**Product**
A stationary gait rehabilitation training robot. It takes a patient lying down, brings them towards standing, and moves both legs through a walking pattern.

**Who needs it**
- An integrator fits it into one rehabilitation clinic, with the clinic's own screen and network.
- Therapists there lift and guide legs by hand, and tire before the patient does.

**Patient**
- Up to 135 kg
- Thigh and lower leg each 360 to 470 mm; pelvis 440 to 540 mm wide
- Lying surface no higher than 700 mm for transfer; any angle from flat to 75°

**Training**
- Hip 80° forward and 20° back, knee 0 to 80°, ankle 15° up and 25° down; each joint powered and measured separately
- One stride in 3 s with a 60° knee bend; the pelvis rises and falls 40 mm
- Body weight relieved from nothing to all of it
- A moving walking surface under each foot, to 1 km/h, at every pelvis width
- Eight half-hour sessions a day, 250 days a year

**Loads**
- 660 N on one hand support
- 1,000 N from a spastic thigh

**Site**
- Floor length of the base 2.8 m; overall width 1.5 m; mass 550 kg
- Room for a helper behind the patient
- 230 V, 16 A socket (C20 inlet), 3,000 W; RJ45 for the clinic's console
- Indoors, dry, wiped with disinfectant; floors not quite level

**Safety**
- IEC 60601-1
- A stop within reach on both sides
- Without mains, staff can still bring the patient flat and down

**Making**
- 40 a year
- The maker builds medical machines in small series. It has no hardened mould tools, and its deburring tumbler takes parts up to 300 mm.

## Design

**What the patient does to the machine**

I start with 135 kg, or 1,325 N, in four places: on the board when flat, in the straps when fully relieved, on both feet, and on one foot in mid-stride. The last case is the hard one, because the foot hangs well inside the structure that carries it. Eight half-hour sessions at 3 s a stride make 1.2 million strides a year. So I separate motions that work at every step from settings made once per patient. The first get strain wave drives in the leg joints and ball screws where they slide. The second get self-locking drives, which hold without power.

**Where the lift can stand**

A single mast behind the patient is the simple answer. But the flat board reaches 1,185 mm behind the base's seam, so the mast must stand beyond that. With a base front near −1,270 mm, even a 400 mm deep mast makes 2.85 m, which is over the limit. I use two columns, 800 mm apart. The 735 mm wide pad sinks between them, and the helper gets a deck there on plywood boards.

The lift has 1,030 mm of stroke. At the bottom the flat pad is 627 mm high. At the top, near upright, the longest legs clear the belts by about 40 mm in mid-sway.

Each column holds a Tr24x5 worm jack and two hollow 40 mm guide shafts. Two separately driven jacks could rack the carriage if one stopped, so one 750 W motor turns both through a hexagon cross shaft. I allow 250 kg of moving machine: (250 + 135) × 9.81 = 3.8 kN, against 8 kN rated.

With both hips flexed the load hangs about 0.95 m ahead of the screws, a moment of 3.6 kN m. Four blocks share it, each with bushing centres 110 mm apart: 3,600 / 4 / 0.11 = 8.2 kN per bushing, rated 13 kN. Shims of 0.5 to 1.5 mm take up what the welded carriage leaves between the blocks.

**Tilting**

The board turns on a 30 mm shaft, 220 mm above the hip axis. That is about 170 mm above the patient's centre of mass, so when flat the patient leaves only 1,325 × 0.17 = 225 N m. The worst case is upright with both hips flexed, where I estimate 14 kN on a 113 mm lever. A 25 kN self-locking rod actuator gives 25 × 98 = 2,450 N m even at its shortest lever. Its foot lugs grip both corners of the carriage tube, so the thrust enters the upper and lower walls and does not bend the 4 mm front wall.

**Legs that change length**

Each thigh and shank slides on two 16 mm rods, set by a hand-cranked screw with a counter from 350 to 480 mm. At the short setting the rods run past the next joint's axis with 48 mm between them. A 60 mm motor in line with the joint cannot pass there. So each knee and ankle motor lies parallel to its axis, in a tail behind the leg, and drives a 100:1 strain wave reducer by toothed belt.

- Hip: 2.4 N m × 48/28 × 100 × 0.7 = 288 N m; I rate it 280, peak 420. Holding the longest leg out straight and level takes about 46 kg × 9.81 × 0.6 m = 271 N m. That uses nearly all of it.
- Knee: 1.9 × 100 × 0.7 = 133 N m, against about 22 kg × 9.81 × 0.45 m = 97 N m.
- Ankle: the same 133 N m, which just holds the whole patient on one foot 100 mm ahead of the axis. Its 200 N m peak reaches 151 mm, and the sole 196, so push-off is still to be worked out.

With the patient on one foot, the sole's centre lies 253 mm inside the thigh rods. Each rod sees 1,325 × 253 / 2 / 402 mm³ = 417 MPa. Mild steel would yield, so the rods are tempered 42CrMo4, which yields from 750 MPa. Its strength of at least 1,000 MPa gives a factor of 2.4, where IEC 60601-1 asks for 2.5 or more: missed. The rods must be thicker, and their fatigue at the block worked out. The knee's output bearing takes 1,325 × 0.188 = 249 N m of tilting moment from the patient and bears 258. The lower leg's own weight adds about 12 N m, so standing on one foot clear of the belts is just too much for it. The hip's takes 334 of 580.

A torque sensor sits between each reducer and its link. A steel finger with a rubber buffer, in the gap of an open ring, ends each joint's travel.

**Pelvis, straps and hands**

Both hips hang from one beam that sways 50 mm along the board on a ball screw. Beam, legs and a standing patient weigh 2,600 N; the drive is rated 2,650. One right-and-left screw sets the hip width. A slip clutch limits its push to 350 N in all, and hexagon sockets let staff free a patient by hand.

Two straps pass over a yoke in the head. Each wraps it by half a turn, so the yoke needs 2 × 1,325 = 2,650 N, and its screw gives 2,900.

The handles are 30 × 4 mm S355 tube. With 660 N on one, the root sees 209 N m of bending and 172 N m of torsion, a combined 136 MPa.

**Two belts on the floor**

Each foot has its own belt on a roller bed. With the whole patient on one belt and a friction of 0.05, the 44 mm drum needs about 1.5 N m, and it has 2. The 400 W motor is 60 mm square and can't fit in that drum, so each stands just behind its track, with its gear case under the nose between the two. A loose hexagon shaft joins each to its drum.

**Making forty a year**

The base and carriage are laser-cut S235 and hollow section, welded. The board is welded 6061, because the lift and tilt carry it. The seats of the paired rails on beam and board are milled after welding. The cranked links are 7075, and at 253 mm they fit the tumbler. Large plates that a hand meets don't, so their edges are broken on the router.

Large open covers are vacuum-formed ABS. Hip and leg covers are too deep and bossed for sheet, so they are moulded in aluminium tools, with draft and 3 mm walls. Head and beam covers are printed in PA12.

**Wires, assembly and service**

Two medical supplies isolate the patient and feed 48 V and 24 V. They stand with the controller in the rear cabinet. Trunks rise in each column over a standing loop that holds the slack for the lift. Looser loops behind the board reach the hips. The stop buttons act through a relay that drops two contactors, opens the drives' safe-torque-off inputs and sets the brakes.

The frame comes first, then jacks, shafts, inner column covers, tray and track motors. Deck, front shell and tracks follow, then the carriage and the outer column covers. Board, hips and legs are built on the bench and hung in that order. A track comes out again after the shared hoop and its own four screws are removed: slide it 25 mm outward and lift it.

**Check against the brief**

None of the changes below is in the model yet. All of them hold up its release, above all those to the knee reducer, hip drive and lift monitor.

*Patient.* The 135 kg is met by calculation, except on one foot clear of the belts, where the straps must take part of it: missed there. The knee needs the hip's reducer size, which bears 580 N m but makes the leg heavier. Leg lengths are met at 350 to 480 mm. The pelvis is met, with 400 to 600 mm between the hip housings. Transfer height is met at 627 mm, but the columns and hip housings close most of both sides of the flat pad, so the transfer itself is to be tested. Tilt is met at 0 to 85°.

*Joints.* Each joint has its own motor, encoder and torque sensor: met. The ankle is met at 20° up and 30° down. The hip reaches 90° forward and 25° back, but the controller shortens that when the hip drive is run back: missed there. For slim patients the pad must grow by up to the 73 mm left for transfer. Over the other 100 − 73 = 27 mm of the drive's travel the leg's link would still strike the housing, whose front edge must be cut back. The knee reaches 90° with a 397 mm shank. On shorter ones the covers would meet, so the controller stops it sooner, and I count the target as missed for the shortest patients. The two motor tails must be turned apart, by an angle to be worked out.

*Stride.* If the 60° bend takes 40% of 3 s, the knee peaks at 157°/s, and it has 180: met. Pelvis travel is met at 50 mm; the sway drive's force isn't shown, as its 50 N of reserve rests on estimated weights. Full relief isn't shown: 2,900 − 2,650 = 250 N must cover the rollers' friction and the harness, which is still to be chosen. If it can't, the unloading motor must be larger.

*Walking surface.* The belts alone reach nearly 10 km/h, but walking on them at 1 km/h is missed. Their flat is 548 mm long, so a 320 mm sole can travel only 228 mm on it, or about 0.5 km/h at one stride in 3 s. For 1.8 s of stance the flat must be 1.8 × 278 + 320 = 820 mm, and the base about 2.77 m. "At every pelvis width" is missed. The soles lie fully on the belts only with 560 mm or more between the housings; narrower patients, which means all in the brief, walk in the air. Each belt must reach (560 − 440) / 2 = 60 mm farther in, and the gear cases that now stand there must move to the tracks' outer sides.

*Loads.* The handle is met: 136 MPa, with yield at 355. At the longest thigh, 1,000 N in the cuff makes 338 N m, which the hip holds at peak torque but not continuously. With the leg held out level, its weight adds 271 N m, and the hip gives way: missed there. The hip drive and its torque sensor must bear over 338 + 271 = 609 N m. With the larger knee reducers, that adds more than the 2,650 − 2,600 = 50 N that the sway drive has left, so it must be stronger too. The push also twists the pair of thigh rods, and bends each to 1,000 × 250 / 64 × 145 / 2 / 402 = 704 MPa over its free 145 mm. That is too near yield, so the thicker rods must cover it.

*Site.* Base length is met at about 2.5 m with the pendant on the back, and width at 1.31 m. The longer belts leave only 2.80 − 2.77 = 0.03 m, or 0.1 s more of stance, so the 1.8 s must be confirmed first. My mass budget is 430 kg, but adding up the pieces gives 495. That is over my budget and under the limit, with 550 − 495 = 55 kg left for the changes, whose weight is still to be added up. The C20 inlet and the RJ45 socket are met, and levelling feet take up the floor. The 3,000 W is open: the supplies give 2,500 + 240 = 2,740 W, so they must be at least 92% efficient, or the controller must cap the drives. A helper can stand between the columns, but the carriage's cross tube keeps them about 0.9 m behind the patient's back: to be tested.

*Safety.* There is a stop on each hip housing: met. Without mains a battery is to bring the board flat and down. It holds 24 × 7 = 168 Wh and needs about (600 × 24 + 750 × 52) / 3,600 = 15. But the drives are rated 48 V: they must be confirmed to run on 24, or the battery changed. In case the battery is flat, a hand crank lowers the lift most of the way. It can't turn the tilt: its socket reaches 55 mm, and the actuator's hexagon lies 58 mm inside the carriage arm's outer face. The crank's 160 mm arm would also strike the carriage tube about 100 mm behind the hexagon. So a ratchet with a 95 mm socket is clipped to the cabinet's back too. It goes in through the window in the carriage arm, and its handle swings about 90° below the hexagon, between tube and cables. How long it takes to bring the board flat this way is to be tested. IEC 60601-1, the ABS under disinfectant, wear over 1.2 million strides, and the flex of the guide shafts at full height are to be tested.

Two weaknesses remain. The cuffs come in one size, 144 mm inside the padding at the thigh, so their fit on the largest patients is to be tested. A wider size must be added. And no mechanical catch ties lift to tilt. The controller alone keeps the feet off the base, from the measured leg lengths. A separate monitor with its own sensors must stop both through the relay; how it follows leg length is to be worked out.

design.py (build123d, millimetres) builds the pieces and their assembly, and ends with product, the parts list, where each made piece names the folder of its shop programs. Part 1 of 6:

FILE: design.py
import math
from collections import defaultdict
from contextlib import contextmanager
from functools import cache

from build123d import *

# Flexbot gait rehabilitation robot. x: the patient's left, y: rear, z: up; y = 0 at the seam of the base.
# Outlines are lists of corners (u, v, radius), counter-clockwise.


def circle_of(n, d, first=0.0):
    return [(d / 2 * math.cos(math.radians(first + 360 * k / n)), d / 2 * math.sin(math.radians(first + 360 * k / n))) for k in range(n)]


def grid(us, vs):
    return [(u, v) for u in us for v in vs]


# ---- pose and axes
TILT, TILT_MOST = 58, 85  # the board's angle from flat
HIP_FLEX, KNEE_FLEX, ANKLE_DOWN = 3, 2, 4
THIGH, SHANK = 435, 397
LENGTH_RANGE = (350, 480)  # of thigh and shank alike
HIP_RANGE, KNEE_RANGE, ANKLE_RANGE = (-90, 25), (0, 90), (-20, 30)  # about +x, from the straight leg
LIFT_RANGE, SWAY_RANGE, WIDTH_RANGE, DEPTH_RANGE, UNLOAD_RANGE = (-730, 300), (-25, 25), (-85, 15), (0, 100), (-53, 67)
PIVOT = (11, 1085)  # y, z of the tilt axis
PIVOT_ON_BOARD = (475, 220)  # behind and above the hip axis, which is the origin of the board's sizes

# ---- skin of the base and the columns
HALF_W, SKIRT_Z, SILL_Z, DECK_Z, HUMP_Z, WELL_Z, NOSE_Z, TUNNEL_Z, CABINET_Z = 575, 30, 110, 100, 212, 39, 158, 150, 378
FORMED, STOUT = 4, 5  # walls of the formed covers; the front shell and the columns' outer covers are stout
BASE_FRONT, BASE_REAR = -1272, 1200
WELL_X, WELL_FRONT, WELL_REAR = 428, -798, -82
COLUMN_IN, COLUMN_SEAM, COLUMN_TOP = 400, 425, 1560
# y, z, radius at the seam, radius at the outer face, and how far the side that follows leans in
COLUMN = [(-90, -120, 45, 40, 8), (BASE_REAR + 8, -120, 130, 110, 235), (1170, 512, 150, 130, 12), (800, 524, 30, 60, 170), (812, COLUMN_TOP + 8, 150, 100, 50),
          (222, COLUMN_TOP - 12, 190, 150, 42), (208, 330, 330, 340, 45), (112, SILL_Z + 6, 90, 110, 8), (-90, SILL_Z + 6, 45, 40, 8)]
GUIDE_X, GUIDE_Y, SCREW_X, SCREW_Y = 426, (460, 714), 445, 587
SLOT_W, SLOT_Z = 90, (122, 1394)
TRUNK_SLOT = (376, 26, (190, 1276))  # y, width, z
HOOD, HOOD_Z = (110, 84, 14), (1386, 1442)  # over each slot's top: width at the liner and at its face, and its rise
LINER_PLATE, LINER_PLATE_T = [(325, 1320, 6), (400, 1320, 6), (400, 1410, 60), (388, 1480, 8), (349, 1480, 10), (325, 1405, 40)], 6
BAND_Z, BAND_H, BAND_T, BAND_SEAM, BAND_END = 306, 100, 10, 312, 392  # along the top of the cabinet's front
BEDDED, TAPE_T = 0.04, 0.1  # a cemented piece sinks in; a taped one stands off
FOOT_POSTS = (25, 60)  # y of the screws in a column's foot

# ---- skin of the board, the head and the beam
PAD = [(85, -22, 30), (150, 40, 60), (182, 110, 80), (178, 345, 70), (335, 455, 110), (362, 570, 200), (368, 930, 240), (254, 1240, 50), (188, 1258, 24), (160, 1236, 24)]  # x, z of one side
PAD_CREASE = [(250, -120, 10), (300, 430, 100), (247, 690, 200), (262, 900, 120), (172, 1130, 150), (168, 1400, 10)]
PAD_WING, PAD_FACE, PAD_BACK, BOARD_Y = 203, 220, 250, 262
PAD_SCREWS = [(s * x, z) for x, z in ((71, 18), (150, 292), (164, 892), (164, 1200)) for s in (1, -1)]
WALL, DRAFT = 3, 1 / 55  # of the printed and the moulded covers; the draft is a degree
COVE, BOSS_ROOT = WALL / 2, WALL / 4  # radii in the moulded covers' inside corners: between walls, and at the screws' bosses
SHUT_OFF = 1 / 18  # seams and notches that run along a mould's pull lean 3 degrees, as its halves shut on each other there
HEAD = [(-135, 1240, 50), (345, 1240, 22), (345, 1322, 30), (300, 1374, 40), (150, 1394, 120), (-156, 1392, 40), (-182, 1306, 70)]
HEAD_X, HEAD_SEAM = 155, 1322
BEAM_COVER = [(180, 230, 12), (436, 230, 12), (436, 358, 25), (250, 358, 40), (180, 305, 20)]
BEAM_END, BEAM_COVER_IN, BEAM_COVER_LOW = 636, 304, 258

# ---- skin of a hip
HIP_X, HIP_IN, HIP_RECESS, HIP_OUT, HIP_BOX_X, HIP_FRONT, HIP_BOX_Z, HIP_REAR_SEAM = 430, 285, 379, 556, 598, -112, 190, 205
HIP_TOP, HIP_REAR, HIP_CORNER = 360, 170, 46
HIP_BODY = [(HIP_FRONT, -112, 112), (120, -112, 220), (425, -2, 32), (400, 95, 32), (HIP_REAR, 175, 40), (HIP_REAR, HIP_TOP, HIP_CORNER), (HIP_FRONT, HIP_TOP, HIP_CORNER)]
HIP_BULGE = [(HIP_FRONT, 52, 60, 60, 34), (HIP_REAR, 52, 60, 55, 4), (HIP_REAR, HIP_TOP, HIP_CORNER, 56, 3), (HIP_FRONT, HIP_TOP, HIP_CORNER, 62, 30)]
HIP_BOX = [(HIP_FRONT, HIP_BOX_Z + 2, 14), (112, HIP_BOX_Z + 2, 30), (HIP_REAR, 245, 20), (HIP_REAR, HIP_TOP, HIP_CORNER), (HIP_FRONT, HIP_TOP, HIP_CORNER)]
ARM_FINGER = [(-42, 52, 48), (215, 50, 260), (365, -14, 30), (478, 26, 22), (478, 232, 20), (400, 232, 20), (300, 152, 70), (-42, 156, 48)]
ARM_LOBE = [(HIP_REAR_SEAM - 20, 58, 18), (365, -17, 32), (480, 24, 24), (480, 236, 22), (HIP_REAR_SEAM - 20, 236, 18)]
ARM_IN, ARM_TIP_X, ARM_OUT = 310, 584, 642

# ---- skin of a knee or ankle: the origin is on the joint's axis, in the plane of the rods
TAIL = (180, 135)  # y, z of the tail, which holds the motor
TAIL_R, TAIL_END, LEG_IN, LEG_OUT, LEG_SEAM = 45, -245, -94, 52, -10
LEG_COVER = [(-89, -90, 88), (68, -90, 84), (92, 11, 60), (243, 125, TAIL_R), (195.5, 197, TAIL_R), (80, 134, 120), (-89, 123, 36)]
CRANK_OFFSET = 58  # each pair of rods lies this far inside the pair above

# ---- base frame and lift
BAR_Z, BAR_T, SIDE_TUBE, SIDE_X, SIDE_Y = 24, 10, 60, 510, (-985, 965)
FRAME_Z = BAR_Z + BAR_T
FRONT_PLATE_Y, REAR_PLATE_Y, TRACK_BAR_Y, FOOT_OFF = -955, 930, (-762, -118), 22
FOOT_TOP, MIDDLE_FOOT_TOP = 48, FRAME_Z - 1  # of the stems; a middle foot props each cross bar under the tracks
UPRIGHT, UPRIGHT_AT, UPRIGHT_TOP = (50, 150), (515, 505), 1380
TOP_Z, CAP_SCREWS = UPRIGHT_TOP + BAR_T, [(0, -50), (0, 0), (0, 50)]
GUIDE_BORE, PLUG_L = 28, 50
GUIDE_D, SPINDLE_D, LIFT_LEAD, JACK_RATIO, WORM_Y, WORM_Z = 40, 24, 5, 6, SCREW_Y - 30, 70
JACK_SCREWS, LIFT_MOTOR_SCREWS = grid((-20, 20), (-59, 43)), grid((-46, 46), (-30, 30))
BLOCK_Z, BLOCK_FACE, BLOCK_W, BUSHING, SHIM_T = (-215, -25), 381, 80, (62, 80), 1  # about the tilt axis
BLOCK_SCREWS, BRIDGE_SCREWS, BRIDGE_T = grid((-29, 29), (-190, -50)), [(26, -30), (26, 30)], 15
CARRIAGE_HALF = BLOCK_FACE - SHIM_T
NUT_FLANGE, NUT_SCREWS = 12, circle_of(4, 52, 45)
POST_D, SILL_POSTS, HUMP_POST, CABINET_POST, DECK_POSTS = 16, [(SIDE_X, -635), (SIDE_X, -62)], (232, -1160), (232, 1100), grid((130, 340), (425, 755))
COLUMN_POSTS, COVER_SPACERS = [(500, 105), (545, 1280)], [(262, 168), (372, 1440), (560, 1445), (800, 300)]
INNER_COVER_LOW, KEY_AT, INLET_AT = 90, (478, 880), (-300, 76)
DECK_BOARD, DECK_BOARD_T, JOIST, JOIST_Y = (112, 392, 8, 890), 12, (20, 40), 40
DECK_BOARD_Z = DECK_Z - FORMED - DECK_BOARD_T
CONSOLE_AT, PENDANT_PLUG_AT, PENDANT_AT, CRANK_AT, RATCHET_AT, CRANK_HEX = (215, 250), (215, 190), (300, 235), (-290, 240), (85, 105), 13  # x, z on the cabinet's back
TRAY_T, WASHER_T, TRAY_SCREWS = 4, 3, [(-340, 916), (-140, 916), (340, 916), (-190, 1142), (0, 1142), (208, 1142)]
TRAY_TOP, EARTH_AT, FRAME_EARTH, FAN_AT, FAN = FRAME_Z + WASHER_T + TRAY_T, (-215, 1170), (-164, 1145), (-100, 1169), (120, 25, 124)
# name: place on the tray, turn, and the case's length, width and height
TRAY_UNITS = {"Drive supply": ((180, 964), 0, (295, 41, 127)), "Logic supply": ((-305, 964), 0, (100, 40, 125)), "Controller": ((110, 1022), 0, (150, 50, 120)),
              "Safety relay": ((-345, 1062), 90, (100, 45, 115)), "Contactor": ((-283, 1062), 90, (80, 45, 90)), "Battery": ((320, 1084), 90, (150, 100, 95)),
              "Brake chopper": ((236, 1035), 90, (60, 40, 100)), "Second contactor": ((-222, 1034), 90, (80, 45, 90)), "Main fuse block": ((-95, 1040), 0, (150, 50, 70))}
DRIVE_CASE, EAR, SOCKET_ROW = (106, 70, 25), 7, 14
TRAY_DRIVES = [(60, 1116), (150, 1116)]

# ---- tracks
TRACK_X, TRACK_IN, TRACK_RAIL, END_BLOCK = 195, 97, 8, (40, 75)
DRUM_D, DRUM_Y, DRUM_Z, TRACK_BELT = 44, (-714, -166), 65, 2
ROLLERS, ROLLER_D = [-672 + 24.4 * k for k in range(20)], 20
END_SCREWS, RAIL_END_SCREWS, DRUM_CABLE_X, HOOP_SCREWS, TRACK_RAIL_TOP = [(-60, 0), (60, 0)], (55, 98), 66, [(-75, 0), (75, 0)], 86
DRUM_BEARING, DRUM_FLANGE = (15, 28, 7), (30.5, 1.5)  # flanged ball bearing F6902
DRUM_END = TRACK_IN - DRUM_FLANGE[1] + DRUM_BEARING[2]
# A gear motor for each track stands in the nose, on the rear cross bar; a loose hexagon shaft in a guard tube joins it to the drum
TRACK_GEAR_X, TRACK_GEAR_HALF, TRACK_MOTOR_Y, TRACK_MOTOR, TRACK_GEAR_SCREWS = (1, 40), DRUM_Z - FRAME_Z, -39, (60, 95), [(8, -15), (8, 35)]
TRACK_HEX, TRACK_SOCKET, SHAFT_GUARD, GUARD_SEAT_X = 8, 18, (32, 3), 34
HOOP = (62, 56, 3, 12, 36)  # over the nose, between the tracks: half its width, rise, thickness, inside radius, depth

# ---- carriage and tilt; heights about the tilt axis
SIDE_T, CROSS_TUBE, CROSS_Z, ARM_X, ARM_T, LUG_X, LUG_T, LUG_HORN = 12, 120, -85, 110, 12, 23, 15, 8
SHAFT_D, BEARING_SCREWS, BEARING_SPIGOT, BEARING_SET = 30, circle_of(4, 100, 45), 80, 27.5  # UCFC 206
PIN_D, PIN_BUSH, TILT_CATCH = 20, 23, 87  # at this tilt the lever bar meets the horns of the carriage
ACTUATOR_FOOT, LEVER_PIN, LEVER_TUBE = (490, -90), (PIVOT_ON_BOARD[0] + 100, PIVOT_ON_BOARD[1] - 100), 50
LEVER_BAR, BOARD_TUBES, CLAMP_AT = (488, 110), [(366, 728), (366, 1010)], (TRUNK_SLOT[0], -22)

# ---- board
PLATE_T, CHEEK_X, CHEEK_T, BOARD_BACK, NECK_Y, NECK_Z = 5, 127, 10, 267, (270, 338), 1110
CHEEK_OUT = CHEEK_X + CHEEK_T / 2
BEAM_Y, BEAM_Z, BEAM, BEAM_HALF, FINGER_GAP = 345, 321, (120, 60), 600, 26
BEAM_LOW, BEAM_TOP = BEAM_Z - BEAM[1] / 2, BEAM_Z + BEAM[1] / 2
RAIL_HIGH, RAIL_PITCH, RAIL_BLOCK, RAIL_SCREWS = 30, 60, (92, 44), grid((-25, 25), (-16, 16))  # size 20 profile rail
SHORT_RAIL, LONG_RAIL, RAIL_STRIP, RAIL_PAD, STOP_BESIDE = 220, 300, (20, 6), (50, 8), 17.5
WIDTH_SEAT, SWAY_SEAT = BEAM_LOW - RAIL_STRIP[1], CHEEK_OUT + RAIL_PAD[1]  # milled after welding
SWAY_RAIL_Z, SWAY_BLOCKS, CARRIER_T, CARRIER_SCREWS = 560, (482, 638), 8, grid((196, 232), (-36, 36))
CARRIER_W, CARRIER_PAD_X, CARRIER_PAD_T = 100, (183, 245), 10
CARRIER_Z = BEAM_TOP + CARRIER_PAD_T
AXIS_HIGH, BRACKET_SCREWS, BALL_NUT_SCREWS, BALL_LEADS = 70, grid((-38, 38), (12, 48)), grid((-18, 18), (-10, 10)), {"Sway": 4, "Unloading": 2.5}
SWAY_BRACKET_Z, SWAY_BRIDGE_T, UNLOAD_BRACKET_Y = 436, 12, 112
BOARD_UNITS, STRAP_BOARD_Z = [("Board fuse block", 790, (170, 70, 25)), ("Servo drive", 870, DRIVE_CASE), ("Servo drive", 950, DRIVE_CASE)], 1075
SWAY_Y = BOARD_BACK + SWAY_BRIDGE_T + AXIS_HIGH
BACK_POSTS = [(212, 720), (160, 1060)]
WIDTH_RAIL_Y, WIDTH_BLOCK_X, WIDTH_NUT_X, WIDTH_Z, WIDTH_LEAD, WIDTH_RATIO, WIDTH_WORM = (305, 385), 440, 360, 268, 4, 20, 20
WIDTH_RAIL_X, WIDTH_BOX_SCREWS, BEAM_COVER_SCREWS = WIDTH_BLOCK_X + sum(WIDTH_RANGE) / 2, grid((-46, 46), (BEAM_Y - 20, BEAM_Y + 40)), [(340, 340), (575, 340)]
STOP_D, STOP_H = 14, 9
HEAD_DECK_Z, DECK_T, HEAD_RAIL_Y = 1248, 10, -10
STRAP_UPPER, STRAP_FRONT, STRAP_REAR, STRAP_END = (-17, 1356), (-98, 1272), (185, 1272), (292, 1284)
BAR_D, BAR_END, STRAP_ROLLER, ROLLER_BEARING, END_WASHER = 22, 169, (32, 50), (15, 28, 7), (6.4, 18, 1.6)  # ball bearing 6902
ARM_SEATS, ARM_LUG_X, ARM_GROOVE_X, ARM_ROOT = [(STRAP_FRONT[0] + 45 * k, STRAP_FRONT[1]) for k in range(3)], (50, 62), 56, 42
HEAD_SCREWS_LOW, HEAD_SCREWS_HIGH, HEAD_FRONT_SCREWS = [(83, 1305), (150, 1305)], [(-112, 1346), (124, 1346)], (-110, -61, 61, 110)

# ---- hip
SLIDE_Z, SLIDE_T, HIP_SIDE_X, HIP_SIDE_T, SLIDE_SCREWS = 247.5, 15, 504.5, 15, (284, 316, 374, 406)
HIP_PLATE_X, JOINT_T, SPACER_T = 440, 12, 15
HIP_MOTOR, DEPTH_RAIL_Z, DEPTH_BLOCK_Y, DEPTH_EYES, DEPTH_Z = (0, 196), (-4, 104), 125, (75, 400), 50
DEPTH_FLANGE, DEPTH_SCREWS, WASHER_M6 = (66, 63, 10), grid((-20, 20), (-26.5, 26.5)) + [(-17.5, 0), (17.5, 0)], (6.4, 12, 1.6)  # size 20 flanged block with six M6
DEPTH_RAIL_Y = DEPTH_BLOCK_Y + sum(DEPTH_RANGE) / 2
HIP_UNITS, HIP_BOARD = [("Hip fuse block", (70, 258), (70, 70, 25)), ("Servo drive", (45, 168), DRIVE_CASE), ("Servo drive", (170, 50), DRIVE_CASE)], (0, 116)
GUSSET, GUSSET_T, GUSSET_TOP_SCREWS, GUSSET_SIDE_SCREWS = (434, 145), 20, (444, 466), (160, 190, 220)  # its reach in x and z
HIP_OUTER_SCREWS, HIP_BOX_SCREWS, HIP_INNER_SCREWS, ARM_SCREWS = [(235, -12)], [(122, 228), (-30, 300)], [(96, 300)], [(404, 205), (404, 96)]
FRONT_SCREWS, BRACKET_T, BRACKET_EDGE, CUSHION_T, HIP_STANDOFFS = grid((412, 470), (8, 84)), 8, (26, 66), 3, (170, 110)
HIP_SEAM_Y = 182  # of the two screws under the housing
STOP_BUTTON, HIP_INLET, HIP_OUTLET = (505, 135), (HIP_X, 157, 347), (512, 80)
HANDLE_Z, HANDLE_D, HANDLE_WALL, GRIP_D, HANDLE_R = 241, 30, 4, 36, 60
HANDLE = [(HIP_X, -52, HANDLE_Z), (HIP_X, -414, HANDLE_Z), (250, -414, 312), (104, -414, 312)]
SOCKET_Y, SOCKET_TUBE, SOCKET_FOOT_T, SOCKET_SCREWS = -77, (40, 50), 10, grid((-12, 12), (-42, 42))

# ---- joints: x from the plane of the rods
LINK_FACE, SENSOR_L, STOP_T, LEG_PLATE_X = -114, 31, 5, -54
OUTPUT_X = LINK_FACE + SENSOR_L + STOP_T
LINK_SCREWS, OUTPUT_SCREWS, ENCODER_SCREWS = circle_of(12, 62, 15), circle_of(6, 38, 30), [(-43, -9.5), (-43, 9.5)]
OUTPUT_PILOT, LINK_PILOT, PILOT_L, DOWEL, OUTPUT_DOWELS, LINK_DOWEL = 20, 16, 4, (6, 20), circle_of(2, 46), (25, 0)
FINGER_DOWEL_D, LINK_DOWEL_D = 6.2, 6.1  # the pilots centre finger and link; the dowels only clock them
CODE_RING, CODE_RING_Z, READ_GAP = (66, 5), 2.5, 0.5  # on the torque sensor's neck
HOUSING_HOLES = {25: circle_of(12, 74, 15), 32: circle_of(16, 98, 11.25)}
RING_SCREWS = {name: [HOUSING_HOLES[size][k] for k in used] for name, size, used in (("Hip", 32, (5, 6, 9, 10, 12, 13)), ("Knee", 25, (1, 2, 3, 4, 7)), ("Ankle", 25, (2, 4, 7, 9)))}
FINGER_W, FINGER_LAND, FINGER_R, BUFFER, BUFFER_PROUD = 24, 44, 50, 2, 0.7
# size: flange, its thickness, body, pilot, bolt circle, screw, input shaft, height of the output face
REDUCERS = {25: (110, 10, 86, 80, 100, 5, 14, LEG_PLATE_X - OUTPUT_X), 32: (142, 12, 110, 100, 130, 6, 19, HIP_PLATE_X - HIP_X - CRANK_OFFSET - OUTPUT_X)}
TILTING = {25: 258, 32: 580}  # N m that the output bearings bear
# flange: pilot, bolt circle, screw, shaft, shaft's length
SERVOS = {60: (50, 70, 5, 14, 30), 80: (70, 90, 6, 19, 35)}
BELT_PITCH, BELT_W, PULLEY_W, LEG_TEETH, HIP_TEETH, WAVE_RATIO = 5, 15, 20, 30, (28, 48), 100
# The pulleys leave each belt 1.6 to 1.7 slack. The idler takes that up when it lifts one run by 13; its arm swings it from 0 to 17, which is 2.6 of belt or more.
IDLER_D, IDLER_LIFT, IDLER_ARM, IDLER_ANGLE, IDLER_ARM_T = 24, 13, 40, 60, 4
HIP_GUARD_SCREWS, HIP_GUARD_H = [(0, 70), (0, 150)], 26.5
PCB, PCB_T, PCB_HOLES, STANDOFF = (60, 40), 1.6, grid((-26, 26), (-16, 16)), 8
PCB_PLUGS = {"bus in": (12, 7), "bus out": (12, -7), "torque": (-18, 8), "foot": (-25, 0), "encoder": (-18, -8), "length": (10.5, -15.2)}  # JST GH: the bus has four ways, a bridge five, the encoder six, the length three

# ---- legs
LINK_R, LINK_T, LINK_W, LAP_T, LAP_Z, ROD_D, ROD_Y, ROD_END = 38, 22, 36, 12, (-215, -160), 16, 32, -420
LINK_RECESS, LAP_DOWEL, LAP_DOWELS = 3, (8, 20), grid((-16, 16), (-193,))  # the dowels carry the joint's torque from the link into the rod block
ROD_PIN_Z, BLOCK_OUT = -180, 16  # the rods are cross-drilled deep in their block, where they bend least
LAP_SCREWS, SPINDLE_SCREWS = grid((-ROD_Y, ROD_Y), (ROD_PIN_Z,)) + grid((-16, 16), (-205,)), [(0, -204), (0, -180)]
GUIDE_Z, GUIDE_SCREWS, BUSH, BUSH_GRIP = (50, 120), grid((-36, 36), (78, 112)), (18, 25), 0.08
LEG_JACK_Z, LEG_JACK_SCREWS, LEG_PINION, LEG_LEAD, LEG_JACK_RATIO = (56, 92), [(-14, 86), (14, 86)], (0, 66), 2, 1.5
LEG_OUTER_SCREWS, LEG_INNER_SCREWS, LEG_FRONT_SCREWS = [(-58, -32), (124, 93)], [(-64, 46), (62, 96)], (4, 30)
LEG_MOTOR, LEG_BOARD, LEG_PORTS, LEG_CABLE_HOLE = (179.4, 134.5), (108, 81), ((182, 53), (182, -46)), (144, 108)  # the ports: along the tail and across it
SHANK_LOOP = 200  # from the middle of the knee's tail to the corner of the cables' loop: slack for the longest shank
POST_Z, POST_SCREWS = 95, (-55, -25)
CUFFS = {"Thigh": (-250, 84, 85), "Calf": (-197, 70, 45)}  # centre's x, radius, length of the post
CUFF_Y, CUFF_Z, CUFF_WALL, CUFF_PAD, CUFF_LINK_T, WASHER_M8 = 18, (104, 216), 5, 7, 12, (8.4, 16, 1.6)
CUFF_YOKE_Z, CUFF_YOKE_T, CUFF_ROOT, CUFF_SCREWS, SHELL_SCREWS = 142, 20, (-22, 38), (-12, 28), (36, 90, 144)  # y on the yoke's root; degrees round the shell
FOOT_X, FOOT_BRACKET_T, SOLE_Z, SOLE_T, FOOT_Y, FOOT_SENSOR_T, TREAD_T = -195, 12, -116, 20, (-196, 124), 8, 5
SOLE_SCREWS, SENSOR_SCREWS, BINDING_SCREWS = (-36, -12, 12, 36), [(0, -55), (0, -15)], grid((-20, 20), (-125, 55))
FOOT_STRAPS = {"Toe": (-118, 40), "Instep": (-12, 82)}  # y, rise


# ---- sketches and bodies that many pieces use
def rim(corners, inset=0.0):
    """The outline through corners (u, v, radius), each side moved inward by inset (one number, or one for each side)."""
    n = len(corners)
    insets = inset if isinstance(inset, list) else [inset] * n
    points = [Vector(c[0], c[1]) for c in corners]
    ways = [(points[(k + 1) % n] - points[k]).normalized() for k in range(n)]
    arcs = []
    for k, corner in enumerate(corners):
        a, b = ways[k - 1], ways[k]
        turn = math.atan2(a.cross(b).Z, a.dot(b))
        at = points[k] + (b * insets[k - 1] - a * insets[k]) / math.sin(turn)
        r = corner[2] if len(corner) > 2 else 0
        if r and not isinstance(inset, list):
            r = max(r - math.copysign(1, turn) * inset, 0.5)
        run = r * math.tan(abs(turn) / 2)
        arcs.append((at - a * run, at + (b - a).normalized() * r * (1 / math.cos(turn / 2) - 1), at + b * run, r))
    edges = []
    for k, (start, middle, end, r) in enumerate(arcs):
        if r:
            edges.append(Edge.make_three_point_arc(start, middle, end))
        line = arcs[(k + 1) % n][0] - end
        if line.dot(ways[k]) < -1e-6:
            raise ValueError(f"the radii at {corners[k]} leave no straight side")
        if line.length > 1e-6:
            edges.append(Edge.make_line(end, end + line))
    return Wire(edges)


def outline(corners, inset=0.0):
    return Face(rim(corners, inset))


def oblong(u0, u1, v0, v1, r=0):
    return [(u0, v0, r), (u1, v0, r), (u1, v1, r), (u0, v1, r)]


def both_sides(corners):
    """A whole outline from its side at +u."""
    return corners + [(-c[0], *c[1:]) for c in reversed(corners)]


def at_x(x, way=1):
    """The plane x, with u = y and v = z (way -1: it faces -x, and v = -z)."""
    return Plane((x, 0, 0), (0, 1, 0), (way, 0, 0))


def at_y(y):
    """The plane y, with u = x and v = z; it faces -y."""
    return Plane((0, y, 0), (1, 0, 0), (0, -1, 0))


def at_z(z):
    return Plane((0, 0, z))


def prism(corners, plane, height, inset=0.0):
    return Solid.extrude(plane * outline(corners, inset), plane.z_dir * height)


def brick(x0, x1, y0, y1, z0, z1):
    return Solid.make_box(x1 - x0, y1 - y0, z1 - z0, Plane((x0, y0, z0)))


def rod(d, start, end):
    way = Vector(end) - Vector(start)
    return Solid.make_cylinder(d / 2, way.length, Plane(start, z_dir=way))


def edges_on(shape, plane):
    return [e for e in shape.edges() if all(abs(plane.to_local_coords(e @ t).Z) < 1e-4 for t in (0, 0.5, 1))]


def drafted(corners, x0, x1, seam, inset=0.0):
    """An outline in y and z, from x0 to x1, that narrows both ways from the seam."""
    return Solid.make_loft([at_x(x) * rim(corners, inset + DRAFT * abs(x - seam)) for x in (x0, *[seam] * (x0 < seam < x1), x1)], ruled=True)


def cushion(corners, x0, x1, r0, r1, wall=0.0, seam=None):
    """An outline in y and z, from x0 to x1, with its two rims rounded. With wall: the room inside it. With seam: drafted."""
    solid = prism(corners, at_x(x0 + wall), x1 - x0 - 2 * wall, wall) if seam is None else drafted(corners, x0 + wall, x1 - wall, seam, wall)
    for x, r in ((x0 + wall, r0), (x1 - wall, r1)):
        if r > wall:
            solid = solid.fillet(r - wall, edges_on(solid, at_x(x)))
    return solid


def convex(corners, k):
    """1 at an outside corner, -1 at an inside one."""
    a, b, c = corners[k - 1], corners[k], corners[(k + 1) % len(corners)]
    return math.copysign(1, (b[0] - a[0]) * (c[1] - b[1]) - (b[1] - a[1]) * (c[0] - b[0]))


def tapered(corners, plane, height, edge, wall=0.0, below=0.0):
    """A drafted body on the plane, its far rim rounded. corners: (u, v, radius at the plane, radius at the far end, lean of the side that follows).
    With wall: the room inside it. below: it runs on past the plane."""
    def level(h):
        f = h / abs(height)
        rows = [(c[0], c[1], c[2] + (c[3] - c[2]) * f - convex(corners, k) * wall * math.hypot(1, (corners[k - 1][4] + c[4]) / 2 / height)) for k, c in enumerate(corners)]
        return plane.offset(math.copysign(1, height) * h) * rim(rows, [c[4] * f + wall * math.hypot(1, c[4] / height) for c in corners])
    solid = Solid.make_loft([level(-below), level(abs(height) - wall)], ruled=True)
    return solid.fillet(edge - wall, edges_on(solid, plane.offset(height - wall * math.copysign(1, height)))) if edge > wall else solid


def leaning(corners, lean):
    """Corners for tapered(), all sides leaning alike."""
    return [(u, v, r, r - convex(corners, k) * lean, lean) for k, (u, v, r) in enumerate(corners)]


def blended(body, boss, r):
    """The two as one, with a fillet where they meet."""
    whole = body.fuse(boss).solid()
    return whole.fillet(r, [e for e in whole.edges() if all(max(part.shell().distance_to(e @ t) for part in (body, boss)) < 1e-3 for t in (0.1, 0.9))])


def slot_outline(u0, u1, v0, v1):
    return oblong(u0, u1, v0, v1, min(u1 - u0, v1 - v0) / 2)


def spot(body, start, way):
    """The plane that touches a body where a ray meets it."""
    point, normal = min(body.find_intersection_points(Axis(start, way)), key=lambda hit: (hit[0] - Vector(start)).length)
    return Plane(point, z_dir=normal)


# ---- features: each works on the piece that is being built
PITCH = {3: 0.5, 4: 0.7, 5: 0.8, 6: 1, 8: 1.25, 10: 1.5, 12: 1.75}
CLEAR = {3: 3.4, 4: 4.5, 5: 5.5, 6: 6.6, 8: 9, 10: 11, 12: 13.5}
FAR = 3000
UP, DOWN = (Align.CENTER, Align.CENTER, Align.MIN), (Align.CENTER, Align.CENTER, Align.MAX)


def slab(corners, thickness, plane=Plane.XY):
    """A plate that lies evenly about the plane."""
    extrude(plane.offset(-thickness / 2) * outline(corners), amount=thickness)


def window(corners, plane=Plane.XY, depth=None):
    """A cut right through, or a pocket below the plane."""
    extrude(plane.offset(0 if depth else FAR / 2) * outline(corners), amount=-(depth or FAR), mode=Mode.SUBTRACT)


def holes(plane, points, d, depth=None):
    """Holes right through, or blind below the plane."""
    with Locations(*[plane.offset(0 if depth else FAR / 2).location * Pos(*p) for p in points]):
        Cylinder(d / 2, depth or FAR, align=DOWN, mode=Mode.SUBTRACT)


def tapped(plane, points, size, depth):
    """Blind threads, with the tap drill's room under them."""
    holes(plane, points, size, depth)
    holes(plane, points, round(size - PITCH[size], 1), depth + math.ceil(3 * PITCH[size]))


def lead_in(plane, points, d):
    """A chamfer of 0.5 at the mouth of each hole."""
    with Locations(*[plane.location * Pos(*p) for p in points]):
        Cone(d / 2, d / 2 + 0.5, 0.5, align=DOWN, mode=Mode.SUBTRACT)


def bosses(plane, points, d, height):
    with Locations(*[plane.location * Pos(*p) for p in points]):
        Cylinder(d / 2, height, align=UP)


def block(x0, x1, y0, y1, z0, z1, r=0):
    extrude(at_z(z0) * outline(oblong(x0, x1, y0, y1, r)), amount=z1 - z0)


def turned(profile):
    """A round body about z from its half section: corners (diameter, z)."""
    revolve(Plane.XZ * Face(Wire.make_polygon([(d / 2, z) for d, z in profile])), Axis.Z)


def tube_section(w, h, wall, r):
    return outline(oblong(-w / 2, w / 2, -h / 2, h / 2, r)) - outline(oblong(-w / 2, w / 2, -h / 2, h / 2, r), wall)


def hexagon(flats):
    return [(u, v) for u, v in circle_of(6, flats / math.cos(math.radians(30)))]


def facing(origin, z, x):
    return Plane(origin, x, z)


def other_hand(piece):
    with BuildPart() as part:
        add(mirror(piece, Plane.YZ, mode=Mode.PRIVATE))
    return part.part


# ---- the skin: each body is the outside, or with wall the room inside
@cache
def front_body(wall=0.0, below=0.0):
    plan = [(0, BASE_FRONT - 4, 3000, 3000, 26), (535, BASE_FRONT + 36, 210, 190, 22), (HALF_W, -900, 900, 900, 14), (HALF_W, 120, 40, 30, 10),
            (-HALF_W, 120, 40, 30, 14), (-HALF_W, -900, 900, 900, 22), (-535, BASE_FRONT + 36, 210, 190, 26)]
    side = [(BASE_FRONT - 50, -100, 0), (200, -100, 0), (200, SILL_Z, 0), (-826, SILL_Z, 45), (-958, HUMP_Z, 70), (BASE_FRONT - 50, HUMP_Z, 0)]
    body = tapered(plan, at_z(SKIRT_Z), 220, 0, wall, below) & prism(side, at_x(-700), 1400, wall)
    body = body.solid().fillet(24 - wall, [e for e in body.edges() if e.bounding_box().min.Z > SILL_Z - wall - 1 and not (e.geom_type == GeomType.LINE and abs(e.center().X) < 1 and e.center().Y < 0)])
    well = both_sides([(WELL_X - 72, WELL_FRONT, 22), (WELL_X - 72, WELL_FRONT + 88, 45), (WELL_X, WELL_FRONT + 88, 22), (WELL_X, WELL_REAR, 30)])
    body = body.cut(tapered(leaning(well, 5), at_z(SILL_Z), WELL_Z - SILL_Z, 10, -wall, 1)).solid()
    body = body.fillet(14 - wall, [e for e in edges_on(body, at_z(SILL_Z - wall)) if abs(e.center().X) < WELL_X + 10 and WELL_FRONT - 10 < e.center().Y < WELL_REAR + 10])
    return blended(body, tapered(leaning(oblong(-52, 52, -328, 80, 24), 8), at_z(SKIRT_Z), NOSE_Z - SKIRT_Z, 16, wall), 7 + wall)


@cache
def deck_body(wall=0.0, below=0.0):
    side = [(-60, SKIRT_Z - below - 20, 0), (BASE_REAR - 2 + below * 0.06, SKIRT_Z - below - 20, 0), (BASE_REAR - 24, CABINET_Z, 50), (925, CABINET_Z, 16), (905, DECK_Z, 12), (-60, DECK_Z, 0)]
    body = prism(side, at_x(-COLUMN_IN - 40), 2 * COLUMN_IN + 80, wall)
    return blended(body, tapered(leaning(oblong(-100, 100, 20, 1000, 24), 8), at_z(DECK_Z - 20), TUNNEL_Z - DECK_Z + 20, 14, wall), 6 + wall)


@cache
def column_outer_body(wall=0.0, below=0.0):
    return tapered(COLUMN, at_x(COLUMN_SEAM), HALF_W - 3 - COLUMN_SEAM, 28, wall, below)


@cache
def column_inner_body(wall=0.0, below=0.0):
    return tapered([(y, z, r, r, 3) for y, z, r, _, _ in COLUMN], at_x(COLUMN_SEAM - 1), COLUMN_IN - COLUMN_SEAM + 1, 14, wall, below)


BACK_COVER_Y, BACK_COVER_Z = (BOARD_Y + 1, 412), 470


@cache
def back_body(wall=0.0, below=0.0):
    corners = [(352, 330, 50, 45, 58), (360, 930, 240, 200, 45), (246, 1236, 60, 50, 70), (-246, 1236, 60, 50, 45), (-360, 930, 240, 200, 58), (-352, 330, 50, 45, 12)]
    return tapered(corners, at_y(BACK_COVER_Y[0]), BACK_COVER_Y[0] - BACK_COVER_Y[1], 25, wall, below)


@cache
def head_body(wall=0.0):
    return cushion(HEAD, -HEAD_X, HEAD_X, 20, 20, wall)


@cache
def hip_body(wall=0.0):
    """Hip housing and the arm that carries it."""
    body = cushion(HIP_BODY, HIP_RECESS, HIP_OUT, 22, 28, wall, HIP_X)
    bulge = tapered(HIP_BULGE, at_x(HIP_RECESS + 22), HIP_IN - HIP_RECESS - 22, 42, wall + 1)
    step = 0.2  # between the body's walls and the box's, where they run flush
    box = cushion(HIP_BOX, HIP_OUT - 40, HIP_BOX_X + step, 0, 10 + step, wall + step, HIP_X)
    lobe = cushion(ARM_LOBE, ARM_IN, HIP_OUT - 12, 15, 5, wall, HIP_X)
    for boss in (bulge, box, lobe, finger_body(wall)):
        body = blended(body, boss, COVE + wall)
    return body


def crowned(corners, x0, crown, edge, wall, seam):
    """An outline in y and z that runs from x0 out to a curved face, with a round rim there. crown: that face as a body."""
    body = (drafted(corners, x0, x0 + 200, seam, wall) & crown).solid()
    border = rim(corners, wall)
    return body.fillet(edge - wall, [e for e in body.edges() if e.bounding_box().min.X > max(x0, seam) + 1 and border.distance_to((e.center().Y, e.center().Z, 0)) < 3])


@cache
def finger_body(wall=0.0):
    flare = [(0, -100, 0), (ARM_TIP_X - 4, -100, 0), (ARM_TIP_X + 16, 200, 200), (ARM_OUT, 345, 200), (ARM_OUT, 520, 0), (0, 520, 0)]
    return crowned(ARM_FINGER, HIP_OUT - 40 + wall, prism(flare, at_z(-100), 400, wall), 12, wall, HIP_X)


@cache
def leg_body(wall=0.0):
    along = Plane((0, 0, 0), (1, 0, 0), (0, -TAIL[1], TAIL[0])).offset(-300)
    crown = prism([(-400, -200, 0), (LEG_OUT, -200, 0), (LEG_OUT, 105, 160), (7, 300, 0), (-400, 300, 0)], along, 600, wall)
    body = crowned(LEG_COVER, LEG_IN + wall, crown, 26, wall, LEG_SEAM)
    body = body.fillet(16 - wall, edges_on(body, at_x(LEG_IN + wall)))
    neck = [(TAIL[0] - 62, TAIL[1] - 42, 34, 30, 3), (TAIL[0] + 43, TAIL[1] - 42, 37, 31, 3), (TAIL[0] + 43, TAIL[1] + 42, 34, 31, 3), (TAIL[0] - 62, TAIL[1] + 42, 34, 30, 18)]
    tail = tapered(neck, at_x(LEG_IN + 20), TAIL_END - LEG_IN - 20, 14, wall)
    return blended(body, tail.rotate(Axis((0, *TAIL), (1, 0, 0)), math.degrees(math.atan2(TAIL[1], TAIL[0]))), COVE + wall)


# ---- base frame: one weldment
@cache
def make_side_tube():
    with BuildPart() as part:
        extrude(at_y(SIDE_Y[1]) * tube_section(SIDE_TUBE, SIDE_TUBE, 3, 6), amount=SIDE_Y[1] - SIDE_Y[0])
        holes(facing((0, 0, -SIDE_TUBE / 2), (0, 0, -1), (-1, 0, 0)), [(0, y) for y in (FRONT_PLATE_Y, TRACK_BAR_Y[1] + FOOT_OFF, REAR_PLATE_Y)], 15, 5)  # room for the feet's stems
    return part.part


@cache
def make_end_plate():
    with BuildPart() as part:
        slab(both_sides([(540, -40, 6), (540, 36, 30), (300, 230, 30)]), BAR_T)
        window(both_sides([(430, 20, 20), (190, 172, 20)]))
        holes(Plane.XY, [(-SIDE_X, 0), (SIDE_X, 0)], 10)
        holes(Plane.XY, [(FRAME_EARTH[0], FRAME_EARTH[1] - REAR_PLATE_Y)], 4)
        holes(Plane.XY, [(x, y - REAR_PLATE_Y) for x, y in TRAY_SCREWS], 5)
    return part.part


@cache
def make_cross_bar():
    with BuildPart() as part:
        slab(oblong(-540, 540, -25, 45, 6), BAR_T)
        holes(Plane.XY, [(-SIDE_X, FOOT_OFF), (0, 0), (SIDE_X, FOOT_OFF)], 10)
        holes(Plane.XY, [(s * (TRACK_X + x), y) for s in (1, -1) for x, y in END_SCREWS], 6)
        holes(Plane.XY, [(s * x, y) for s in (1, -1) for x, y in TRACK_GEAR_SCREWS], 6)
    return part.part


@cache
def make_lift_bed():
    with BuildPart() as part:
        slab(oblong(-540, 540, 402 - SCREW_Y, 778 - SCREW_Y, 10), BAR_T)
        for s in (1, -1):
            window(oblong(s * 232 - 155, s * 232 + 155, -138, 144, 30))
            holes(Plane.XY, [(s * GUIDE_X, y - SCREW_Y) for y in GUIDE_Y], CLEAR[12])
            holes(Plane.XY, [(s * SCREW_X + x, y) for x, y in JACK_SCREWS], 8)
        holes(Plane.XY, [(x, y + WORM_Y - SCREW_Y) for x, y in LIFT_MOTOR_SCREWS], 8)
    return part.part


@cache
def make_upright():
    with BuildPart() as part:
        extrude(tube_section(*UPRIGHT, 3, 6), amount=UPRIGHT_TOP - FRAME_Z - SIDE_TUBE)
        holes(at_y(-UPRIGHT[1] / 2), [(0, 40)], 7, 5)  # vent for welding
    return part.part


@cache
def make_upright_cap():
    with BuildPart() as part:
        slab(oblong(-30, 30, -82, 82, 8), BAR_T)
        holes(Plane.XY, CAP_SCREWS, 10)
    return part.part


def post(length):
    with BuildPart() as part:
        Cylinder(POST_D / 2, length, align=UP)
        if length > 20:
            tapped(at_z(length), [(0, 0)], 5, 12)
        else:
            holes(Plane.XY, [(0, 0)], 5)
    return part.part


@cache
def make_sill_post():
    return post(SILL_Z - STOUT - FRAME_Z - SIDE_TUBE)


@cache
def make_hump_post():
    return post(HUMP_Z - STOUT - FRAME_Z)


@cache
def make_deck_post():
    return post(DECK_BOARD_Z - FRAME_Z)


def column_foot_z(x):
    """The top of a column's foot falls away outward."""
    return SILL_Z + 6 - COLUMN[-2][4] * (x - COLUMN_SEAM) / (HALF_W - 3 - COLUMN_SEAM)


@cache
def make_foot_post():
    return post(round(column_foot_z(SIDE_X + POST_D / 2) - STOUT - FRAME_Z - SIDE_TUBE, 1))


@cache
def make_deck_joist():
    half = SIDE_X - SIDE_TUBE / 2
    with BuildPart() as part:
        extrude(at_x(-half) * tube_section(*JOIST, 2, 4), amount=2 * half)
        holes(facing((0, 0, -JOIST[1] / 2), (0, 0, -1), (1, 0, 0)), [(0, 0)], 6, 4)  # vent for welding
    return part.part


@cache
def make_deck_board():
    """It lies under the deck, on the joist and four posts, and bears a helper who steps there."""
    with BuildPart() as part:
        slab(oblong(*DECK_BOARD, 10), DECK_BOARD_T)
        holes(Plane.XY, DECK_POSTS, 7)
    return part.part


@cache
def make_cabinet_post():
    return post(CABINET_Z - FORMED - FRAME_Z)


@cache
def make_column_post():
    return post(UPRIGHT_AT[0] - UPRIGHT[0] / 2 - COLUMN_IN - FORMED)


# ---- lift
@cache
def make_guide_shaft():
    with BuildPart() as part:
        Cylinder(GUIDE_D / 2, TOP_Z - FRAME_Z, align=UP)
        Cylinder(GUIDE_BORE / 2, TOP_Z - FRAME_Z, align=UP, mode=Mode.SUBTRACT)
    return part.part


@cache
def make_shaft_plug():
    d = GUIDE_BORE - 0.1
    with BuildPart() as part:
        turned([(0, 0), (d - 2, 0), (d, 1), (d, PLUG_L - 1), (d - 2, PLUG_L), (0, PLUG_L)])
        tapped(at_z(PLUG_L), [(0, 0)], 12, 24)
    return part.part


@cache
def make_top_plate():
    with BuildPart() as part:
        slab([(-39, -168, 8), (100, -168, 8), (100, 4, 20), (20, 156, 28), (-39, 156, 8)], BAR_T)
        holes(Plane.XY, [(GUIDE_X - SCREW_X, y - SCREW_Y) for y in GUIDE_Y], CLEAR[12])
        holes(Plane.XY, [(0, 0)], 18)  # seat of the spindle's bush
        holes(Plane.XY, [(UPRIGHT_AT[0] - SCREW_X + x, UPRIGHT_AT[1] - SCREW_Y + y) for x, y in CAP_SCREWS], CLEAR[10])
    return part.part


@cache
def make_cross_shaft():
    with BuildPart() as part:
        slab(hexagon(14), 2 * SCREW_X + 19, Plane.YZ)
    return part.part


@cache
def make_nut_bridge():
    reach = GUIDE_Y[1] - SCREW_Y + BLOCK_W / 2 + 2
    with BuildPart() as part:
        side = [(-37, reach, 4), (7, reach, 6), (17, reach - 12, 20), (38, 50, 60)]
        slab([(x, -y, r) for x, y, r in side] + side[::-1], BRIDGE_T)
        for y in GUIDE_Y:
            window(slot_outline(-100, GUIDE_X - SCREW_X + GUIDE_D / 2 + 1, y - SCREW_Y - GUIDE_D / 2 - 1, y - SCREW_Y + GUIDE_D / 2 + 1))
            holes(Plane.XY, [(GUIDE_X - SCREW_X + u, v + y - SCREW_Y) for u, v in BRIDGE_SCREWS], CLEAR[8])
        holes(Plane.XY, [(0, 0)], 37)
        holes(Plane.XY, NUT_SCREWS, CLEAR[6])
    return part.part


BLOCK_SECTION = [(BLOCK_FACE - GUIDE_X + u, v - BLOCK_W / 2) for u, v in ((0, 0), (BLOCK_W - 9, 0), (BLOCK_W, 9), (BLOCK_W, BLOCK_W - 9), (BLOCK_W - 9, BLOCK_W), (0, BLOCK_W))]  # bevelled under the cover


@cache
def make_bushing_block():
    """A 40x62x80 ball bushing sits on a shoulder in each end; the screws pass beside them."""
    face, under = BLOCK_FACE - GUIDE_X, facing((0, 0, BLOCK_Z[0]), (0, 0, -1), (1, 0, 0))
    with BuildPart() as part:
        extrude(at_z(BLOCK_Z[0]) * outline(BLOCK_SECTION), amount=BLOCK_Z[1] - BLOCK_Z[0])
        holes(Plane.XY, [(0, 0)], GUIDE_D + 5)
        for end in (at_z(BLOCK_Z[1]), under):
            holes(end, [(0, 0)], *BUSHING)
        tapped(at_x(face, -1), [(u, -v) for u, v in BLOCK_SCREWS], 10, 19)
        tapped(under, BRIDGE_SCREWS, 8, 17)
    return part.part

@cache
def make_carriage_shim():
    """The fitter picks it, from 0.5 to 1.5 thick, to fill what the welded carriage leaves between the blocks."""
    with BuildPart() as part:
        slab(oblong(-BLOCK_W / 2, BLOCK_W / 2, *BLOCK_Z, 3), SHIM_T, Plane.YZ)
        holes(Plane.YZ, BLOCK_SCREWS, CLEAR[10] + 1)
    return part.part


@cache
def make_electrical_tray():
    with BuildPart() as part:
        slab(oblong(-385, 385, 902, 1182, 10), TRAY_T)
        holes(Plane.XY, TRAY_SCREWS, CLEAR[5])
        holes(Plane.XY, [(s * CABINET_POST[0], CABINET_POST[1]) for s in (1, -1)], POST_D + 10)
        holes(Plane.XY, [p for at, turn, case in TRAY_UNITS.values() for p in ears(at, turn, case)] + [p for at in TRAY_DRIVES for p in ears(at, 90, DRIVE_CASE)]
              + ears((INLET_AT[0], 1160), 0, (56, 40, 60)) + ears(FAN_AT, 0, FAN) + [EARTH_AT], 4)
        holes(Plane.XY, [FRAME_EARTH], 24)
    return part.part


def ears(at, turn, case):
    """Where the two screws of a cased unit lie."""
    reach = case[0] / 2 + EAR
    return [(at[0] + s * reach * (turn == 0), at[1] + s * reach * (turn != 0)) for s in (1, -1)]


# ---- formed covers of base and columns
def sheet_of(body, box, wall=FORMED):
    return (body(0.0).cut(body(wall, 2.0)) & box).solid()


@cache
def make_front_shell():
    with BuildPart() as part:
        add(sheet_of(front_body, brick(-FAR, FAR, -FAR, -1, SKIRT_Z, FAR), STOUT))
        holes(Plane.XY, [(s * x, y) for s in (1, -1) for x, y in SILL_POSTS + [HUMP_POST]], 7)
        holes(Plane.XY, [(s * (TRACK_X + x), y) for s in (1, -1) for x, _ in END_SCREWS for y in TRACK_BAR_Y], 8.5)
        for s in (1, -1):
            holes(spot(front_body(0.0), (s * (TRACK_X - TRACK_IN), DRUM_Y[1], DRUM_Z), (-s, 0, 0)).offset(2), [(0, 0)], SHAFT_GUARD[0] + 2, 10)  # for a drum's shaft and its guard
        holes(spot(front_body(0.0), (20, -FAR, 67), (0, 1, 0)).offset(2), [(0, 0)], 15, 10)
    return part.part


def cabinet_wall(x, z, way=1):
    """The plane on the cabinet's back, or with way -1 on its front; v points up."""
    hit = spot(deck_body(0.0), (x, FAR if way > 0 else 0, z), (0, -way, 0))
    return facing(hit.origin, hit.z_dir, (-way, 0, 0))


@cache
def make_rear_deck():
    with BuildPart() as part:
        add(sheet_of(deck_body, brick(3.5 - COLUMN_IN, COLUMN_IN - 3.5, 1, FAR, SKIRT_Z, FAR)))
        holes(Plane.XY, [(s * x, y) for s in (1, -1) for x, y in DECK_POSTS + [CABINET_POST]], 7)
        holes(spot(deck_body(0.0), (INLET_AT[0], FAR, INLET_AT[1]), (0, -1, 0)).offset(2), [(0, 0)], 60, 10)  # mains inlet with its switch and fuses
        for at in (CONSOLE_AT, PENDANT_PLUG_AT):
            holes(cabinet_wall(*at).offset(2), [(0, 0)], 22.5, 10)
        holes(at_z(TUNNEL_Z + 2), [(0, WORM_Y)], 24, 10)  # the hand crank reaches the lift's motor here
        holes(cabinet_wall(0, 240).offset(2), grid(range(-160, 161, 20), (-40, 0, 40)), 11, 10)  # air inlet
        holes(cabinet_wall(FAN_AT[0], TRAY_TOP + FAN[2] - FAN[0] / 2).offset(2), [p for p in grid(*[range(-48, 49, 16)] * 2) if math.hypot(*p) < 58], 11, 10)  # the fan's outlet
    return part.part


KEY_SEAT = (KEY_AT[0], KEY_AT[1], 900), (0, 0, -1)


@cache
def column_outer():
    with BuildPart() as part:
        add(sheet_of(column_outer_body, brick(COLUMN_SEAM, FAR, 1, FAR, SKIRT_Z, FAR), STOUT))
        holes(at_z(SILL_Z + 6), [(SIDE_X, y) for y in FOOT_POSTS], 7, 14)
    return part.part


@cache
def make_left_column_cover():
    with BuildPart() as part:
        add(column_outer())
        holes(spot(column_outer_body(0.0), *KEY_SEAT).offset(2), [(0, 0)], 22.5, 10)
    return part.part


@cache
def make_right_column_cover():
    return other_hand(column_outer())


COLUMN_SLOTS = [oblong(y - SLOT_W / 2, y + SLOT_W / 2, *SLOT_Z, 9) for y in GUIDE_Y] + [oblong(TRUNK_SLOT[0] - TRUNK_SLOT[1] / 2, TRUNK_SLOT[0] + TRUNK_SLOT[1] / 2, *TRUNK_SLOT[2], 9)]


@cache
def make_left_column_liner():
    with BuildPart() as part:
        add(sheet_of(column_inner_body, brick(0, COLUMN_SEAM - 1, 1, FAR, INNER_COVER_LOW, FAR)))
        for slot in COLUMN_SLOTS:
            window(slot, Plane.YZ)
        holes(Plane.YZ, COLUMN_POSTS + COVER_SPACERS, 7)
    return part.part


@cache
def make_right_column_liner():
    return other_hand(make_left_column_liner())


HOOD_SECTION = [(0, -HOOD[0] / 2), (0, HOOD[0] / 2), (-HOOD[2], HOOD[1] / 2), (-HOOD[2], -HOOD[1] / 2)]


@cache
def make_slot_hood():
    with BuildPart() as part:
        extrude(at_z(HOOD_Z[0]) * outline(HOOD_SECTION), amount=HOOD_Z[1] - HOOD_Z[0])
    return part.part


@cache
def make_liner_plate():
    with BuildPart() as part:
        slab(LINER_PLATE, LINER_PLATE_T, Plane.YZ)
        holes(Plane.YZ, COVER_SPACERS[1:2], 12)
    return part.part


def cabinet_band(length):
    with BuildPart() as part:
        block(-length / 2, length / 2, -BAND_H / 2, BAND_H / 2, 0, BAND_T, 6)
    return part.part


@cache
def make_cabinet_band():
    return cabinet_band(2 * BAND_SEAM - 2)


@cache
def make_cabinet_band_end():
    return cabinet_band(BAND_END - BAND_SEAM - 1)


@cache
def make_cover_spacer():
    length = HALF_W - 3 - STOUT - FORMED - COLUMN_IN
    with BuildPart() as part:
        Cylinder(12.5, length, align=UP)
        tapped(at_z(length), [(0, 0)], 5, 16)
    return part.part


# ---- tracks
@cache
def make_track_rail():
    (front, rear), half, top = TRACK_BAR_Y, END_BLOCK[0] / 2, WELL_Z + END_BLOCK[1]
    with BuildPart() as part:
        slab([(front - half, WELL_Z + 2, 3), (rear + half, WELL_Z + 2, 3), (rear + half, top, 3), (rear - half, top, 3), (rear - half - 14, TRACK_RAIL_TOP, 8),
              (front + half + 14, TRACK_RAIL_TOP, 8), (front + half, top, 3), (front - half, top, 3)], TRACK_RAIL, Plane.YZ)
        holes(Plane.YZ, grid(TRACK_BAR_Y, RAIL_END_SCREWS), CLEAR[5])
        holes(Plane.YZ, [(DRUM_Y[1], DRUM_Z)], DRUM_BEARING[1])
        window(slot_outline(DRUM_Y[0] - 6.3, DRUM_Y[0] + 9.3, DRUM_Z - 3.3, DRUM_Z + 3.3), Plane.YZ)  # the idler takes up the belt
        holes(Plane.YZ, [(y, DRUM_Z + (DRUM_D - ROLLER_D) / 2) for y in ROLLERS], CLEAR[10])
    return part.part


@cache
def make_track_end_block():
    with BuildPart() as part:
        extrude(at_x(-TRACK_IN) * outline(oblong(-END_BLOCK[0] / 2, END_BLOCK[0] / 2, 0, END_BLOCK[1], 3)), amount=2 * TRACK_IN)
        holes(Plane.XY, END_SCREWS, CLEAR[6])
        holes(at_z(END_BLOCK[1]), END_SCREWS, 11, 28)
        tapped(at_z(END_BLOCK[1]), HOOP_SCREWS, 5, 12)
        for s in (1, -1):
            tapped(at_x(s * TRACK_IN, s), [(0, s * (z - WELL_Z)) for z in RAIL_END_SCREWS], 5, 12)
    return part.part


TRACK_SHAFT_X = (GUARD_SEAT_X - TRACK_SOCKET + 0.5, TRACK_X - DRUM_END + TRACK_SOCKET - 0.5)


@cache
def make_drum_shaft():
    """It floats in the sockets of gear and drum, and so takes up what they stand out of line."""
    with BuildPart() as part:
        slab(hexagon(TRACK_HEX), TRACK_SHAFT_X[1] - TRACK_SHAFT_X[0], Plane.YZ)
    return part.part


@cache
def make_shaft_guard():
    """It sits in the gear's case and the nose's wall, and the track's rail keeps it there."""
    d, wall = SHAFT_GUARD
    return sleeve(d, d - 2 * wall, TRACK_X - TRACK_IN - TRACK_RAIL - GUARD_SEAT_X - 0.5)


@cache
def make_track_hoop():
    half, rise, t, r, depth = HOOP
    side = [(TRACK_X + TRACK_IN - 8, 0), (TRACK_X + TRACK_IN - 8, t), (half + t, t, r), (half + t, rise + t, r + t)]
    with BuildPart() as part:
        slab(both_sides(side) + [(-half, 0, r + t), (-half, rise, r), (half, rise, r), (half, 0, r + t)], depth, Plane.XZ)
        holes(Plane.XY, [(s * TRACK_X + x, y) for s in (1, -1) for x, y in HOOP_SCREWS], CLEAR[5] + 1)
    return part.part


# ---- carriage: one weldment; z = 0 on the tilt axis
@cache
def make_carriage_side():
    with BuildPart() as part:
        slab(oblong(GUIDE_Y[0] - 44, GUIDE_Y[1] + 44, BLOCK_Z[0] + 5, CROSS_Z + CROSS_TUBE / 2 + 10, 12), SIDE_T, Plane.YZ)
        holes(Plane.YZ, [(y + u, v) for y in GUIDE_Y for u, v in BLOCK_SCREWS], CLEAR[10])
        holes(Plane.YZ, [(SCREW_Y, CROSS_Z)], 80)
    return part.part


@cache
def make_carriage_tube():
    with BuildPart() as part:
        extrude(at_x(SIDE_T - CARRIAGE_HALF) * tube_section(CROSS_TUBE, CROSS_TUBE, 4, 8), amount=2 * (CARRIAGE_HALF - SIDE_T))
    return part.part


def on_carriage(y, z, tilt):
    """Where a point of the board lies at a tilt."""
    a, y, z = math.radians(tilt - 90), y - PIVOT_ON_BOARD[0], z - PIVOT_ON_BOARD[1]
    return PIVOT[0] + y * math.cos(a) - z * math.sin(a), y * math.sin(a) + z * math.cos(a)


@cache
def make_carriage_arm():
    y, half = PIVOT[0], CROSS_TUBE / 2
    root, tip = (on_carriage(LEVER_BAR[0] + LEVER_TUBE / 2, LEVER_BAR[1] + v, TILT_CATCH) for v in (LEVER_TUBE / 2 + 14, -LEVER_TUBE / 2))
    with BuildPart() as part:
        slab([(y - 64, -56, 62), (*root, 6), (*tip, 5), (tip[0] + 26, tip[1], 12), (y + 120, -92, 40), (SCREW_Y - half, CROSS_Z - half - 20, 100), (SCREW_Y + half + 20, CROSS_Z - half - 20, 20),
              (SCREW_Y + half + 20, CROSS_Z + half + 20, 20), (y + 220, 4, 200), (y + 44, 66, 62), (y - 64, 66, 62)], ARM_T, Plane.YZ)
        window(oblong(SCREW_Y - half - 0.2, SCREW_Y + half + 0.2, CROSS_Z - half - 0.2, CROSS_Z + half + 0.2, 8), Plane.YZ)
        window([(y + 190, -62, 14), (SCREW_Y - half - 60, -118, 20), (SCREW_Y - half - 60, -38, 20), (y + 190, -32, 14)], Plane.YZ)
        holes(Plane.YZ, [(y, 0)], BEARING_SPIGOT + 0.3)
        holes(Plane.YZ, [CLAMP_AT], 5)
        holes(Plane.YZ, [(y + u, v) for u, v in BEARING_SCREWS], 10)
    return part.part


@cache
def make_foot_lug():
    """It spans the tube's face and grips both corners, so that the actuator's thrust goes into the upper and the lower wall"""
    y, z, half = SCREW_Y - ACTUATOR_FOOT[0], CROSS_Z - ACTUATOR_FOOT[1], CROSS_TUBE / 2
    face, low, high = y - half, z - half - LUG_HORN, z + half + LUG_HORN
    with BuildPart() as part:
        slab([(-25, -20, 20), (8, -24, 15), (face - LUG_HORN, low, 8), (face + LUG_HORN, low), (face + LUG_HORN, high), (face - LUG_HORN, high, 8), (8, 24, 15), (-25, 20, 20)], LUG_T, Plane.YZ)
        window(oblong(face, y + half, z - half - 0.2, z + half + 0.2, 8), Plane.YZ)
        holes(Plane.YZ, [(0, 0)], PIN_BUSH)
    return part.part
